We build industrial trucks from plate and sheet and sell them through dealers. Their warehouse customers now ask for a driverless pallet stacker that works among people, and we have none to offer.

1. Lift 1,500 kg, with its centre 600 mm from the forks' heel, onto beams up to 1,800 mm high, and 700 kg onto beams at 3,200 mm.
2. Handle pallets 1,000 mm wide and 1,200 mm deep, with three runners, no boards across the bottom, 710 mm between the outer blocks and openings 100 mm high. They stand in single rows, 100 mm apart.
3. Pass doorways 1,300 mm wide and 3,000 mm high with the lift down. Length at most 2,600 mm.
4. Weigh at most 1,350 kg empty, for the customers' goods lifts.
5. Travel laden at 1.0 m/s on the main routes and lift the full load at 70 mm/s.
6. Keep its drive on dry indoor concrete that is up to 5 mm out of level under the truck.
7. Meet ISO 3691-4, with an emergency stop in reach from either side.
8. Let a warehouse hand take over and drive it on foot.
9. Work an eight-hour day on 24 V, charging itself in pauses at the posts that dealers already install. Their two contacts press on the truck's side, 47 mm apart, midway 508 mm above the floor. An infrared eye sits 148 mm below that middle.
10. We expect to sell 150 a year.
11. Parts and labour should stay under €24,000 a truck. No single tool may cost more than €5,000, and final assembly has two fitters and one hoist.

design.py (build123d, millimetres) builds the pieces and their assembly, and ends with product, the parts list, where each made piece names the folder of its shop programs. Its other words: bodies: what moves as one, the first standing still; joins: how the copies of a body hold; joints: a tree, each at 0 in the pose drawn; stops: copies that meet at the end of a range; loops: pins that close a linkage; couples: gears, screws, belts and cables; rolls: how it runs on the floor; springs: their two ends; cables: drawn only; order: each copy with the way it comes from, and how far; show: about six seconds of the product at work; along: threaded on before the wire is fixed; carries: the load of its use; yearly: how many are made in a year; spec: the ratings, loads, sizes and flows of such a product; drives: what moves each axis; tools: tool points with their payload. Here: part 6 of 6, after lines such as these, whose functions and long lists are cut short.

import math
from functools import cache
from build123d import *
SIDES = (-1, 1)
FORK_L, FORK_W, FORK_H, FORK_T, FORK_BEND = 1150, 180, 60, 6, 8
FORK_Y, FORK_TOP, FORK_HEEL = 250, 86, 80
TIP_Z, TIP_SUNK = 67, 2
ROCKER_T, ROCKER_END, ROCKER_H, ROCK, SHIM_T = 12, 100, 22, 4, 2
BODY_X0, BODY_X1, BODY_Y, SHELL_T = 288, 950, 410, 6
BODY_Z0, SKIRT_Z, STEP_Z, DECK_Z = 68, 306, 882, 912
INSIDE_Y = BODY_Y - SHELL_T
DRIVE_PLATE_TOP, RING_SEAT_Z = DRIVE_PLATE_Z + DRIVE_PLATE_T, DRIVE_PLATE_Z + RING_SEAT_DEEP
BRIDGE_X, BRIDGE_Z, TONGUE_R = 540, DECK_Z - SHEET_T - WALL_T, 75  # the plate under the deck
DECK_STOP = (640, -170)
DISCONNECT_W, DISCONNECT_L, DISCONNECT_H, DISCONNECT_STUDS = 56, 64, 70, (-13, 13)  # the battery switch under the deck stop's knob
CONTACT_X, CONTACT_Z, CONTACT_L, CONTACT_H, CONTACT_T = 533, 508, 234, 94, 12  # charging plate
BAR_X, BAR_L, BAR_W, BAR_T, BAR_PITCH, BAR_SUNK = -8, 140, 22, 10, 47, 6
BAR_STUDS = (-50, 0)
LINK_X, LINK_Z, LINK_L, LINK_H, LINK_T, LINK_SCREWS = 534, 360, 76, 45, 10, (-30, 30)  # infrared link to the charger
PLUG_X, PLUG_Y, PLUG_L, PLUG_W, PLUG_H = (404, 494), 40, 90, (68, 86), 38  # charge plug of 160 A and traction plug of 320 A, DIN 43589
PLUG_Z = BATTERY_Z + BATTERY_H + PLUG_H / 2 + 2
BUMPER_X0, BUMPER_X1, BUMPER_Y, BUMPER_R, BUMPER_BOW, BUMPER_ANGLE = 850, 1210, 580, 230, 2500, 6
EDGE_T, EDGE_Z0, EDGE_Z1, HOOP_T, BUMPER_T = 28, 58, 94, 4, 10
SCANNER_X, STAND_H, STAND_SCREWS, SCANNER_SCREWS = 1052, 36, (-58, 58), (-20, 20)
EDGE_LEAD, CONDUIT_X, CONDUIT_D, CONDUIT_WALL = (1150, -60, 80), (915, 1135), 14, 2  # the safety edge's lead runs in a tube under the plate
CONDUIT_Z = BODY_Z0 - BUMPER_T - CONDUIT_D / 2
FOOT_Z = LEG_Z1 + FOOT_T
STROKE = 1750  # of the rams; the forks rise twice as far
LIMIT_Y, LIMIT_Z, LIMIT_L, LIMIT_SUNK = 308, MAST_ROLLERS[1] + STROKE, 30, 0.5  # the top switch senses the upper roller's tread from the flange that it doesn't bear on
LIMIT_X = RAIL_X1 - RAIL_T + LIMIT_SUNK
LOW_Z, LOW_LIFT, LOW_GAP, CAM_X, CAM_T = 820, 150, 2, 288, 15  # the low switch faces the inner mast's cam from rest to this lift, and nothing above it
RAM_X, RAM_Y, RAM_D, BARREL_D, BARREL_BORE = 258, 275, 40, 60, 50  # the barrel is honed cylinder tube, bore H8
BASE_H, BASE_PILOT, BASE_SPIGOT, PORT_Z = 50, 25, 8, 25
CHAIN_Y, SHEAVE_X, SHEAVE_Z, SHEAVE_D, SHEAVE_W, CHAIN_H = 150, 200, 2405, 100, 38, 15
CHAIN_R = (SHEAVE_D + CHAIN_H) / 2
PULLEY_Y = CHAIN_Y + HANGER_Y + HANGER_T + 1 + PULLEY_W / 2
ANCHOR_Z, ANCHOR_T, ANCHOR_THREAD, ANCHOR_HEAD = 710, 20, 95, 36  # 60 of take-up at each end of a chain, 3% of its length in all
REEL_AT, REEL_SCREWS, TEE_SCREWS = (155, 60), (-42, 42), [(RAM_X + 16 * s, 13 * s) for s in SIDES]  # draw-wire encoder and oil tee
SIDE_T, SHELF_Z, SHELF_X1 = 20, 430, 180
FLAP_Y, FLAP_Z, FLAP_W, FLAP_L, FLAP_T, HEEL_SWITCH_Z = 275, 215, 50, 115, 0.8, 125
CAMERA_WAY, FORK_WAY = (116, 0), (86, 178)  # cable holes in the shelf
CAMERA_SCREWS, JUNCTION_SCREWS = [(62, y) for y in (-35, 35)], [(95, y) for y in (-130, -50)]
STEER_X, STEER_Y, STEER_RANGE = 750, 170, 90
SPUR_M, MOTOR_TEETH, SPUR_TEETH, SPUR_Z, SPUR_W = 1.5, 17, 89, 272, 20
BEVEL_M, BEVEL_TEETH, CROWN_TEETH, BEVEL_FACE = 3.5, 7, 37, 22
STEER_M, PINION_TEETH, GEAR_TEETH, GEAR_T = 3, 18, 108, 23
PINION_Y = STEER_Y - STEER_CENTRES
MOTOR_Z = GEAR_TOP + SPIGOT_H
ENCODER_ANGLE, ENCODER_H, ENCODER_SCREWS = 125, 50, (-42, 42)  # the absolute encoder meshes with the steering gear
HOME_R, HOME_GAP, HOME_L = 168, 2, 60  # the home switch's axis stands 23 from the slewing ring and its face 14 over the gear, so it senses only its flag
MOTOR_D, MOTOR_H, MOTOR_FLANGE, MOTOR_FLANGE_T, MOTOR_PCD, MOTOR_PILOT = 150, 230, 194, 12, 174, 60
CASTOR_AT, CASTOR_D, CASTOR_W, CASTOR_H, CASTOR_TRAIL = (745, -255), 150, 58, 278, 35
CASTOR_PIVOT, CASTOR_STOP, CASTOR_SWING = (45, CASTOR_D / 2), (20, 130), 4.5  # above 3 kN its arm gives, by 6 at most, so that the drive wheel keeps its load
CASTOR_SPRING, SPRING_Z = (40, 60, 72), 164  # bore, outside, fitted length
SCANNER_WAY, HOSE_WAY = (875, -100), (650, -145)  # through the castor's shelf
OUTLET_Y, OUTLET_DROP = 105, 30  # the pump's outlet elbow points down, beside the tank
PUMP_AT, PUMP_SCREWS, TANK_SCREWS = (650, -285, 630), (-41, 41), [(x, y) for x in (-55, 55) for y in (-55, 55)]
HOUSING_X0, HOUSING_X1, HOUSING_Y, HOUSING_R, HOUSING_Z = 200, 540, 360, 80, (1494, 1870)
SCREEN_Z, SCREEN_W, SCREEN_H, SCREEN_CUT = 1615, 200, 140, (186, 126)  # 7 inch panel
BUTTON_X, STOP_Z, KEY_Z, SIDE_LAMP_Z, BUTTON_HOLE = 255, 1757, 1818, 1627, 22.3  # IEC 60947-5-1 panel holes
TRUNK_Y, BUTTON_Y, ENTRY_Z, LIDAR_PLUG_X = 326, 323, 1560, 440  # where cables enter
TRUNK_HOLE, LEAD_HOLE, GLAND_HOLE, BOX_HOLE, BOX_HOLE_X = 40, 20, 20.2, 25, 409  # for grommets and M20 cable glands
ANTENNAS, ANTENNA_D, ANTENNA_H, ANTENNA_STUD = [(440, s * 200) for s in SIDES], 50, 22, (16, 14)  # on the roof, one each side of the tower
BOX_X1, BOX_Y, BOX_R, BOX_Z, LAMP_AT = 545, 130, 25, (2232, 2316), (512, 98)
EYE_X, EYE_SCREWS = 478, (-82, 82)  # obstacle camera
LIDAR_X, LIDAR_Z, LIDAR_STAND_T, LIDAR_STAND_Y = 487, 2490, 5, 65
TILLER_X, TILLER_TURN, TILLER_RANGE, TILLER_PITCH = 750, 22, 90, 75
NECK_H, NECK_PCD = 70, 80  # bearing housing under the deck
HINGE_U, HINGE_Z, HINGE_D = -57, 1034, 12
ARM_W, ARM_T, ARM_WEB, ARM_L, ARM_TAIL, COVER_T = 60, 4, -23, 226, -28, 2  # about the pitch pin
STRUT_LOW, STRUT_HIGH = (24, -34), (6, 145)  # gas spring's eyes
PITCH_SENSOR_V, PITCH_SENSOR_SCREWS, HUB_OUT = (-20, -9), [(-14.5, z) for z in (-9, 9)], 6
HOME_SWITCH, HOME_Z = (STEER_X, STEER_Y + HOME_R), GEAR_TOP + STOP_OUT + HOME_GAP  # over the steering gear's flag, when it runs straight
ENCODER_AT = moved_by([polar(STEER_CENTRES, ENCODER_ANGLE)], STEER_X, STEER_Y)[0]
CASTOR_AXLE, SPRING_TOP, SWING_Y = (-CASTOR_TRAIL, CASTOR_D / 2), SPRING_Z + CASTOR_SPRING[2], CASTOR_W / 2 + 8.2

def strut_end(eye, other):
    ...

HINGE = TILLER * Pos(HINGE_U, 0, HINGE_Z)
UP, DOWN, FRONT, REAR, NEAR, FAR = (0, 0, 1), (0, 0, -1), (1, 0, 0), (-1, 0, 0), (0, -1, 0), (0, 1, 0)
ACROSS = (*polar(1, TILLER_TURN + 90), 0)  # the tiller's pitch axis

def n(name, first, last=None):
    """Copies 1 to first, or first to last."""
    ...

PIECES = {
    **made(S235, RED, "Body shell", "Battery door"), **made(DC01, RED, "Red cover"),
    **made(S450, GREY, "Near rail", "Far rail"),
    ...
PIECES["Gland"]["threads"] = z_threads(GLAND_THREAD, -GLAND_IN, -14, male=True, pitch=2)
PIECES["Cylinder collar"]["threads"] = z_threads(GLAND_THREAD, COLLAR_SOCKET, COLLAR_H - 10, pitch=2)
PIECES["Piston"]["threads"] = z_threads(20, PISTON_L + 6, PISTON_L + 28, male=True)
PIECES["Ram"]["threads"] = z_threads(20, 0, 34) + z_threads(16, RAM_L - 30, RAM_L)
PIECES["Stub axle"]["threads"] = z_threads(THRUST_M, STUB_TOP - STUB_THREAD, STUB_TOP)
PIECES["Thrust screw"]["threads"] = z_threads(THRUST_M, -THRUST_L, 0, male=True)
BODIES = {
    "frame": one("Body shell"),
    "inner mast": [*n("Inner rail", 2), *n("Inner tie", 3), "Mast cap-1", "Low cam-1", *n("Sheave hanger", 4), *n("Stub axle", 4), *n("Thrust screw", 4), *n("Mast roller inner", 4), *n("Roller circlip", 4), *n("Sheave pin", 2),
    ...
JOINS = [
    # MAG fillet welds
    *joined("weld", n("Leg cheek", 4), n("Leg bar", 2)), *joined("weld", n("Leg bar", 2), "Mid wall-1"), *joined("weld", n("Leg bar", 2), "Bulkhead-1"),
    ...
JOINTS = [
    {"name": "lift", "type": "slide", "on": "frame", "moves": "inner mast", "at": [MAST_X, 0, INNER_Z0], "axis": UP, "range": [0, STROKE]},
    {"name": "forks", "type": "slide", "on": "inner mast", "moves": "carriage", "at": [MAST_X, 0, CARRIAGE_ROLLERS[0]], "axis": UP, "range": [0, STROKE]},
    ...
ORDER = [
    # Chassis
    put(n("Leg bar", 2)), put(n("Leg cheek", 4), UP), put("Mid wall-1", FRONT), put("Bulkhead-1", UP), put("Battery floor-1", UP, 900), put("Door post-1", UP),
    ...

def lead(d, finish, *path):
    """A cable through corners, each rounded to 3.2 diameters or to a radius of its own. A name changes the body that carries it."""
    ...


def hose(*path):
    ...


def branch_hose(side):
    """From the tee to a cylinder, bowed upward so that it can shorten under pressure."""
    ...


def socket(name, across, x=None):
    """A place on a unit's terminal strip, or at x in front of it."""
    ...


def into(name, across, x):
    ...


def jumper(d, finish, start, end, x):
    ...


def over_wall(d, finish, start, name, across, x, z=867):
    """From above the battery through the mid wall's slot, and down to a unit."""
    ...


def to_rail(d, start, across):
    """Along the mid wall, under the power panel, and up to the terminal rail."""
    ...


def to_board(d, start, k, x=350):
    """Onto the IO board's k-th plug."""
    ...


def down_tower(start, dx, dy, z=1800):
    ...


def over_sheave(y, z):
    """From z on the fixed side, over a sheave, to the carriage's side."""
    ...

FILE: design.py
def motor_lead(d, finish, k):
    """Up to the steering axis, and in a slack loop to the traction controller."""
    y, x = STEER_Y + 12 * k, socket("Traction controller", 0)[0] + 32
    top = (x, socket("Traction controller", 14 * k)[1], 800)
    return lead(d, finish, "drive unit", (STEER_X + 84, y, MOTOR_Z + MOTOR_H - 22), (STEER_X + 84, y, 650), (STEER_X, y, 650), (STEER_X, y, 720, 0), "frame",
                (STEER_X, y, 800, 45), (*top, 45), *into("Traction controller", 14 * k, x))


def from_limit():
    plug = LIMIT_X + LIMIT_L + 8
    return (plug, LIMIT_Y, LIMIT_Z), (plug + 5, LIMIT_Y, LIMIT_Z)


def from_plug(k, across, y):
    """Out of the back of the battery's k-th plug, as far as y."""
    return (PLUG_X[k] + across, PLUG_Y - PLUG_L, PLUG_Z), (PLUG_X[k] + across, y, PLUG_Z)


def to_switch(k, y):
    """From y to the battery switch's k-th stud."""
    x, z = DECK_STOP[0] + DISCONNECT_STUDS[k], DECK_Z - 45
    return (x, y, z), (x, DECK_STOP[1] + DISCONNECT_L / 2 + 10, z)


def on_hinge(u, v, z):
    return (HINGE * Pos(u, v, z)).position


POWER, RETURN, SIGNAL, HOSE = "#c0281e rubber", "#101010 rubber", "#2a2a2a rubber", "#141414 rubber"
CHAIN_END, SLOT_Z, PORT_LEVEL, SHELF_TOP = ANCHOR_THREAD + ANCHOR_HEAD, 825, FOOT_Z + PORT_Z, SHELF_Z + ANCHOR_T
PUMP_X, PUMP_Y, PUMP_Z = PUMP_AT
BUTTON_BACK, BAR_POLE_X = BUTTON_X + 9.5, [CONTACT_X + BAR_X + x for x in BAR_STUDS]

# Supply rails
#   Battery, 24 V, 230 A steady and 480 A peak: its own 400 A fuse, keyed plug, the deck stop's battery switch, fuse holder; 35 mm2, return from the traction controller to the plug.
#   Traction, 24 V, 250 A peak: 250 A slow fuse, main contactor, traction controller; 35 mm2.
#   Steering, 24 V, 70 A peak: main contactor, 40 A slow fuse, steering controller; 10 mm2.
#   Pump, 24 V, 160 A: 200 A slow fuse, pump contactor, pump controller; 35 mm2.
#   Control, 24 V, 12 A at most: 15 A fuse, terminal rail, 2 x 2.5 mm2 beside the trunk, 240 W converter; the key switch works its remote-on input, by the safety controller's terminals.
#     It feeds computer 40, screen 7, network switch 4, both cameras 16 (over Ethernet), lidar 10, safety controller 6, scanner 4, lamps and beacon 6, horn 5, lowering valve 18,
#     brake coil 30, contactor coils 24, and board, encoders and switches 12: 182 W with everything on.
#   Charge, 29 V, 100 A: contact bars, a smaller plug that doesn't enter the traction socket, then the battery's own 125 A fuse and charge contactor, which is open until the infrared link has spoken; 25 mm2.
# Drives
#   One CAN bus carries the computer's commands: IO board, computer, safety controller, trunk, terminal rail, then pump, steering and traction controllers, battery, height encoder and tiller head.
#   Traction motor (three phases, 25 mm2), its encoder and its brake: traction controller, by the slack loop on the steering axis.
#   Steering motor with its encoder (one hybrid cable) and the tiller's angle sensor: steering controller. Absolute steering encoder and home switch: terminal rail, then the same controller.
#   Pump motor: pump controller, which ramps it and lets it creep. Lowering valve: IO board, by trunk and terminal rail. Pitch sensor: tiller head.
# Stop circuit
#   Both stop buttons and the tip sensors reach the safety controller in two channels; so do, by the trunk, the deck stop, safety edge, scanner, low switch, pressure sensor,
#   steering encoder, traction encoder and the contactors' mirror contacts.
#   It feeds both contactors' coils and, apart from them, the three controllers' torque enables and the brake's coil, so that a welded contactor still leaves the drives dead and the brake closed.
#   It feeds the lowering valve only while lowering is asked for.
#   It takes speed and direction from the traction and steering encoders. Only toward the scanner's field may the truck run at 1.2 m/s.
#   Forks first it allows 0.3 m/s (ISO 3691-4), from which the laden truck stops in 80 mm. More speed, anything within a tip sensor's 300 mm, or a broken lead trips the stop.
#   The low switch is on only up to 300 of fork lift. While it is off, or its lead is broken, the truck creeps at 0.3 m/s.
#   Load chart, kept by pressure sensor and height encoder, at 600 from the heel: 1500 kg to a fork height of 2000, 1100 kg to 2700, 800 kg to 3586.
# Sensors
#   Lidar, both cameras and the computer: network switch. Screen and both antennas: computer. Top switch, beacon, lamps and horn: IO board.
#   Tip sensors and heel switches: junction box on the carriage, then over the near pulley to the safety controller. No unit has a fan.
# Fixed runs are tied to the plates every 300 mm, and power cables end in crimped lugs; ties and lugs aren't drawn
CABLES = [
    # Leaf chains BL534 and the draw wire
    *[lead(CHAIN_H, "blackened steel", *over_sheave(s * CHAIN_Y, ANCHOR_Z + CHAIN_END), (SHEAVE_X - CHAIN_R, s * CHAIN_Y, SHELF_Z + CHAIN_END)) for s in SIDES],
    lead(1, "stainless steel", (*REEL_AT, FOOT_Z + 70), "carriage", (*REEL_AT, SHELF_Z - 6)),
    # Hoses DN10
    hose((PUMP_X, PUMP_Y + OUTLET_Y, PUMP_Z - OUTLET_DROP), (PUMP_X, PUMP_Y + OUTLET_Y, 520), (*HOSE_WAY, 350), (*HOSE_WAY, PORT_LEVEL),
         (495, HOSE_WAY[1], PORT_LEVEL), (395, 0, PORT_LEVEL), (RAM_X + 42, 0, PORT_LEVEL)),
    *[branch_hose(s) for s in SIDES],
    # Battery, traction and steering rails
    lead(11, POWER, *from_plug(1, 20, -88), (PLUG_X[1] + 20, -88, DECK_Z - 45), *to_switch(0, -88)),
    lead(11, POWER, *to_switch(1, -80)[::-1], (690, -26, 830), *into("Main fuse", -16, 690)),
    jumper(11, POWER, ("Main fuse", 17), ("Main contactor", -14), 686), jumper(11, POWER, ("Main contactor", 14), ("Traction controller", -68), 712),
    jumper(7, POWER, ("Main contactor", 0), ("Main fuse", -5), 674), jumper(7, POWER, ("Main fuse", 5), ("Steering controller", 50), 700),
    over_wall(11, RETURN, from_plug(1, -20, -88), "Traction controller", -44, 690), jumper(7, RETURN, ("Traction controller", -34), ("Steering controller", 38), 685),
    # Pump rail
    jumper(11, POWER, ("Main fuse", -28), ("Pump contactor", -16), 686), jumper(11, POWER, ("Pump contactor", 14), ("Pump controller", 40), 700),
    lead(11, RETURN, *into("Pump controller", 24, 732)[::-1], (704, 180, 620), *into("Traction controller", -56, 704)),  # outside the sweep of the traction motor's slack loop
    lead(11, POWER, *into("Pump controller", -40, 775)[::-1], (775, PUMP_Y + 20, PUMP_Z + 185), (PUMP_X + 80, PUMP_Y + 20, PUMP_Z + 185)),
    lead(11, RETURN, *into("Pump controller", -26, 805)[::-1], (805, PUMP_Y - 20, PUMP_Z + 185), (PUMP_X + 80, PUMP_Y - 20, PUMP_Z + 185)),
    # Traction and steering motors
    *[motor_lead(9, "#e07818 rubber", k) for k in (-1, 0, 1)], motor_lead(6, SIGNAL, 2),
    lead(4, SIGNAL, "drive unit", (STEER_X + 59, STEER_Y + 25, 580), (STEER_X + 84, STEER_Y + 36, 580), (STEER_X + 84, STEER_Y + 36, MOTOR_Z + MOTOR_H - 22)),
    lead(9, "#e07818 rubber", (STEER_X - 56, PINION_Y, 575), (662, PINION_Y, 575), *into("Steering controller", -48, 662)),
    # Charge rail
    *[lead(9, finish, (x, 2 - INSIDE_Y, z), (x, -372, z), (x, -372, top), (PLUG_X[0] + across, -290, top), *from_plug(0, across, -140)[::-1])
      for finish, x, z, across, top in zip((POWER, RETURN), BAR_POLE_X, (CONTACT_Z + BAR_PITCH / 2, CONTACT_Z - BAR_PITCH / 2), (-20, 20), (840, 820))],
    lead(5, SIGNAL, (LINK_X, -BODY_Y, LINK_Z), (LINK_X, -385, LINK_Z), (545, -355, 400), (545, -355, PLUG_Z), (500, -190, PLUG_Z - 8), *from_plug(0, 0, -110)[::-1]),
    over_wall(5, SIGNAL, from_plug(1, 0, -70), "Terminal rail", 1, 660),
    # Control rail and signals in the body
    jumper(6, POWER, ("Main fuse", 28), ("Terminal rail", -76), 640), jumper(6, RETURN, ("Traction controller", -24), ("Terminal rail", 68), 695),
    jumper(4, SIGNAL, ("Main contactor", 21), ("Terminal rail", -84), 664), jumper(4, SIGNAL, ("Pump contactor", 0), ("Terminal rail", -69), 668),
    # CAN and torque enable to each controller; the traction controller's lead also carries the brake's feed and the encoder's second channel
    jumper(6, SIGNAL, ("Pump controller", 0), ("Terminal rail", -55), 676), jumper(6, SIGNAL, ("Steering controller", -8), ("Terminal rail", -8), 656),
    jumper(8, SIGNAL, ("Traction controller", -78), ("Terminal rail", 58), 680),
    lead(5, SIGNAL, (DECK_STOP[0] + DISCONNECT_W / 2, DECK_STOP[1], 850), (700, DECK_STOP[1], 850), (700, 73, 850), (674, 73, 700), *into("Terminal rail", -62, 654)),
    over_wall(4, SIGNAL, [(CAM_X + LOW_GAP + 53, 0, LOW_Z), (380, 0, LOW_Z)], "Terminal rail", 9, 666),
    to_rail(5, [(PUMP_X + 128, PUMP_Y - 28, PUMP_Z), (800, PUMP_Y - 28, PUMP_Z), (800, -180, PUMP_Z), (800, -130, 530)], -47),
    to_rail(4, [(PUMP_X + 108, PUMP_Y + 4, PUMP_Z), (785, PUMP_Y + 4, PUMP_Z), (785, -175, PUMP_Z), (785, -122, 540)], -40),
    to_rail(6, [(SCANNER_X - 30, 15, BODY_Z0 + STAND_H + 8), (985, 20, 90), (915, 20, 90), (*SCANNER_WAY, 200), (*SCANNER_WAY, 515)], -32),
    to_rail(4, [(BUMPER_X1 - EDGE_T - 1, *EDGE_LEAD[1:]), EDGE_LEAD, (*EDGE_LEAD[:2], CONDUIT_Z), (895, EDGE_LEAD[1], CONDUIT_Z), (895, EDGE_LEAD[1], 120),
                (SCANNER_WAY[0] + 6, SCANNER_WAY[1], 200), (SCANNER_WAY[0] + 6, SCANNER_WAY[1], 505)], -25),
    to_rail(4, [(*HOME_SWITCH, HOME_Z + HOME_L + 8), (*HOME_SWITCH, 440)], 77),
    lead(5, SIGNAL, (*ENCODER_AT, DRIVE_PLATE_TOP + ENCODER_H), (*ENCODER_AT, 470), (640, socket("Terminal rail", 84)[1], 540), *into("Terminal rail", 84, 640)),
    lead(5, SIGNAL, (REEL_AT[0] + 32, REEL_AT[1], 135), (340, REEL_AT[1], 143), (520, HOSE_WAY[1] - 17, 143), (634, HOSE_WAY[1] - 17, 143), (634, HOSE_WAY[1] - 17, 490), (640, socket("Terminal rail", 17)[1], 490),
         *into("Terminal rail", 17, 640)),
    lead(4, SIGNAL, (TILLER_X, 33, BRIDGE_Z - NECK_H - 8), (TILLER_X, 75, BRIDGE_Z - NECK_H - 8), *into("Steering controller", -30, 700)),
    lead(4, SIGNAL, "tiller", on_hinge(-12, PITCH_SENSOR_SCREWS[0][0], 15), on_hinge(-12, PITCH_SENSOR_SCREWS[0][0], ARM_L - 52)),
    lead(7, SIGNAL, "tiller", on_hinge(21, 17, ARM_L - 52), (*on_hinge(21, 17, 55), 0), "turret", (*on_hinge(-HINGE_U, 0, -45), 60), (TILLER_X, 0, BRIDGE_Z - NECK_H - 22, 0), "frame",
         (TILLER_X, 0, 740), (690, 87, 700), *into("Terminal rail", -17, 645)),
    # The trunk and the converter's supply, up the far post
    lead(7, POWER, *into("Terminal rail", 28, 672)[::-1], (672, 163, 867), (672, 384, 867), (434, 384, 867), (374, 360, SLOT_Z), (270, 360, SLOT_Z), (276, TRUNK_Y - 8, 900),
         (276, TRUNK_Y - 8, ENTRY_Z), (462, TRUNK_Y - 8, ENTRY_Z), *into("Converter", 13, 462)),
    lead(14, SIGNAL, *into("Terminal rail", 43, 660)[::-1], (660, 178, 867), (660, 372, 867), (430, 372, 867), (370, 372, SLOT_Z), (250, 372, SLOT_Z), (264, TRUNK_Y + 4, 900),
         (264, TRUNK_Y + 4, ENTRY_Z), (480, TRUNK_Y + 4, ENTRY_Z), *into("Safety controller", 38, 480)),
    to_board(4, [*from_limit(), (298, BUTTON_Y, LIMIT_Z), (298, BUTTON_Y, KEY_Z), (445, BUTTON_Y, KEY_Z), (445, BUTTON_Y, 1650)], 3),
    # Control housing
    *[lead(5, SIGNAL, (BUTTON_BACK, s * BUTTON_Y, STOP_Z), (455, s * BUTTON_Y, STOP_Z), *into("Safety controller", 10 * s, 455)) for s in SIDES],
    lead(5, SIGNAL, (BUTTON_BACK, -BUTTON_Y, KEY_Z), (465, -BUTTON_Y, KEY_Z), *into("Safety controller", -20, 465)),
    *[to_board(4, [(BUTTON_BACK, s * BUTTON_Y, SIDE_LAMP_Z), (380, s * BUTTON_Y, SIDE_LAMP_Z), (380, 70 * s, 1645)], 1 + s) for s in SIDES],
    jumper(6, POWER, ("Safety controller", -30), ("Converter", 22), 445), jumper(6, POWER, ("Converter", -22), ("Computer", 80), 475), jumper(5, POWER, ("Converter", -13), ("Network switch", 18), 438),
    to_board(6, into("Converter", 4, 450)[::-1], 1, 450), to_board(4, into("Horn", 0, 385)[::-1], 4, 385), to_board(6, into("Safety controller", 22, 450)[::-1], 8, 450),
    jumper(6, SIGNAL, ("Computer", -10), ("Safety controller", 0), 500), to_board(6, into("Computer", 10, 460)[::-1], 7, 460),  # CAN
    jumper(6, SIGNAL, ("Network switch", -18), ("Computer", 60), 430), lead(6, SIGNAL, (HOUSING_X1 - 34, -50, SCREEN_Z), (440, -50, SCREEN_Z), *into("Computer", 30, 440)),
    *[lead(3, SIGNAL, (x, y, HOUSING_Z[1] - ANTENNA_STUD[1]), (x, y, 1842), (515, y, 1842), *into("Computer", across, 515)) for (x, y), across in zip(ANTENNAS, (-60, -25))],  # coaxial
    # Tower
    lead(6, SIGNAL, *down_tower([(LIDAR_PLUG_X, -3, LIDAR_Z), (LIDAR_PLUG_X, -3, 2420)], -3, 0), *into("Network switch", 8, 440)),
    lead(5, POWER, *down_tower([(LIDAR_PLUG_X, 3, LIDAR_Z), (LIDAR_PLUG_X, 3, 2432)], -5, 5.5, 1830), (445, 60, 1790), *into("Converter", -4, 445)),
    lead(6, SIGNAL, (EYE_X - 54, -5, BOX_Z[1] + 40), (BOX_HOLE_X - 4, -5, BOX_Z[1] + 40, 19), (BOX_HOLE_X - 4, -5, 1830), *into("Network switch", 0, 448)),
    to_board(4, down_tower([(LIDAR_X - 35, 14, LIDAR_Z - 12)], -11, 5), 5, 420), to_board(4, down_tower([(LAMP_AT[0] - 9.5, LAMP_AT[1], BOX_Z[0] + 38), (470, LAMP_AT[1], BOX_Z[0] + 38)], 6, 8), 6, 430),
    # Carriage
    lead(7, SIGNAL, *into("Safety controller", -41, 488)[::-1], (488, -PULLEY_Y, ENTRY_Z), *over_sheave(-PULLEY_Y, ENTRY_Z),
         (SHEAVE_X - CHAIN_R, -PULLEY_Y, 515), (105, -PULLEY_Y, SHELF_TOP + 22), (105, -121, SHELF_TOP + 22)),
    lead(7, SIGNAL, *into("Network switch", -8, 490)[::-1], (440, PULLEY_Y, ENTRY_Z), *over_sheave(PULLEY_Y, ENTRY_Z), (SHEAVE_X - CHAIN_R, PULLEY_Y, 515), (CAMERA_WAY[0], PULLEY_Y - 20, 495), (*CAMERA_WAY, 495),
         (*CAMERA_WAY, SHELF_Z - 35), (CAMERA_SCREWS[0][0] + 28, 0, SHELF_Z - 35)),
    *[lead(4, SIGNAL, "carriage", *start, (x, s * FORK_WAY[1], SHELF_TOP + z), (x, -90 + 31 * s, SHELF_TOP + z)) for s in SIDES for start, x, z in (
        ([(TIP_SUNK + 53 - FORK_L, s * FORK_Y, TIP_Z), (-1060, s * FORK_Y, TIP_Z), (-900, s * (FORK_Y - 74.5), 76), (91, s * (FORK_Y - 74.5), 76)], 91, 26),
        ([(53.5, s * FLAP_Y, HEEL_SWITCH_Z), (72, s * FLAP_Y, HEEL_SWITCH_Z), (72, s * FLAP_Y, 300), (72, s * FORK_WAY[1], 300), (81, s * FORK_WAY[1], 380)], 81, 18))],
]

product = {
    "name": "Driverless pallet stacker, 1500 kg",
    "yearly": 150,
    "pieces": PIECES,
    "bodies": BODIES,
    "joins": JOINS,
    "joints": JOINTS,
    "stops": [
        {"joint": "lift", "at": 0, "between": ["Piston-1", "Cylinder base-1"]}, {"joint": "lift", "at": STROKE, "between": ["Piston-1", "Gland-1"]},
        *[{"joint": "tiller pitch", "at": at, "between": ["Tiller arm-1", "Pitch pin-2"]} for at in (0, TILLER_PITCH)],
        *[{"joint": "tiller turn", "at": s * TILLER_RANGE - TILLER_TURN, "between": ["Turret stop-1", "Tiller bridge-1"]} for s in SIDES],
        *[{"joint": f"rocker {k}", "at": s * ROCK, "between": [f"Rocker-{2 * k}", f"Leg bar-{k}"]} for k in (1, 2) for s in SIDES],
        *[{"joint": "castor arm", "at": at, "between": ["Castor arm-1", "Castor fork-1"]} for at in (0, CASTOR_SWING)],
    ],
    "springs": [{"copy": "Castor spring-1", "from": ["castor arm", [CASTOR_AT[0] - CASTOR_TRAIL, CASTOR_AT[1], SPRING_Z]], "to": ["castor fork", [CASTOR_AT[0] - CASTOR_TRAIL, CASTOR_AT[1], SPRING_TOP]]}],
    "loops": [{"between": ["strut rod", "turret"], "at": list(strut_end(STRUT_LOW, STRUT_HIGH).position), "axis": ACROSS}],
    "couples": [
        {"follows": "forks", "drive": "lift", "ratio": 1, "cable": True},
        {"follows": "pinion shaft", "drive": "traction", "ratio": CROWN_TEETH / BEVEL_TEETH, "between": ["Bevel pinion-1", "Crown wheel-1"]},
        {"follows": "traction rotor", "drive": "pinion shaft", "ratio": -SPUR_TEETH / MOTOR_TEETH, "between": ["Motor pinion-1", "Spur wheel-1"]},
        {"follows": "steering pinion", "drive": "steering", "ratio": -GEAR_TEETH / PINION_TEETH, "between": ["Steering pinion-1", "Steering gear-1"]},
        {"follows": "encoder pinion", "drive": "steering", "ratio": -GEAR_TEETH / PINION_TEETH, "between": ["Encoder pinion-1", "Steering gear-1"]},
    ],
    "drives": [
        {"joint": "traction", "by": ["Traction stator-1", "Traction rotor-1"], "rated": 135, "peak": 380, "speed": 600, "brake": True},
        {"joint": "steering", "by": ["Steering motor-1", "Steering output-1"], "rated": 250, "peak": 500, "speed": 60},
        {"joint": "lift", "by": ["Barrel-1", "Ram-1"], "rated": 37500, "peak": 40000, "speed": 40, "brake": True},  # both rams, at 150 and 160 bar; the brake is the seated valves
    ],
    "tools": [{"on": "Fork-1", "at": [-600, 0, FORK_TOP], "payload_kg": 1500}],  # above a fork height of 2000 the load chart holds
    "carries": [{"on": n("Fork", 2), "newtons": 14700}],
    "rolls": {"along": FRONT, "wheels": [["traction", "Drive wheel-1"], ["castor wheel", "Castor wheel-1"], *[[f"load roller {k}", f"Load roller-{k}"] for k in range(1, 5)]], "driven_by": "traction"},
    "cables": CABLES,
    "order": ORDER,
    "show": [
        {"move": {"traction": -400}, "seconds": 1.2},
        {"move": {"lift": 75}, "seconds": 0.5},
        {"move": {"traction": 0}, "seconds": 1},
        {"move": {"steering": 70, "tiller turn": 40, "tiller pitch": 45}, "seconds": 0.8},
        {"move": {"steering": 0, "tiller turn": 0, "tiller pitch": 0}, "seconds": 0.7},
        {"move": {"lift": 1500}, "seconds": 1.5},
        {"move": {"traction": -300}, "seconds": 0.7},
        {"move": {"lift": 1430}, "seconds": 0.3},
        {"move": {"traction": 0}, "seconds": 0.7},
        {"move": {"lift": 0}, "seconds": 1.2},
    ],
    "spec": {"grams": 1200000, "size": [FORK_L + BUMPER_X1, 2 * BUMPER_Y, None], "volts": 24, "run_hours": 8,  # the mass is an estimate
             "loads": [{"in": "Barrel-1", "bar": 160}, {"joint": "tiller pitch", "newtons": 300}]},
}
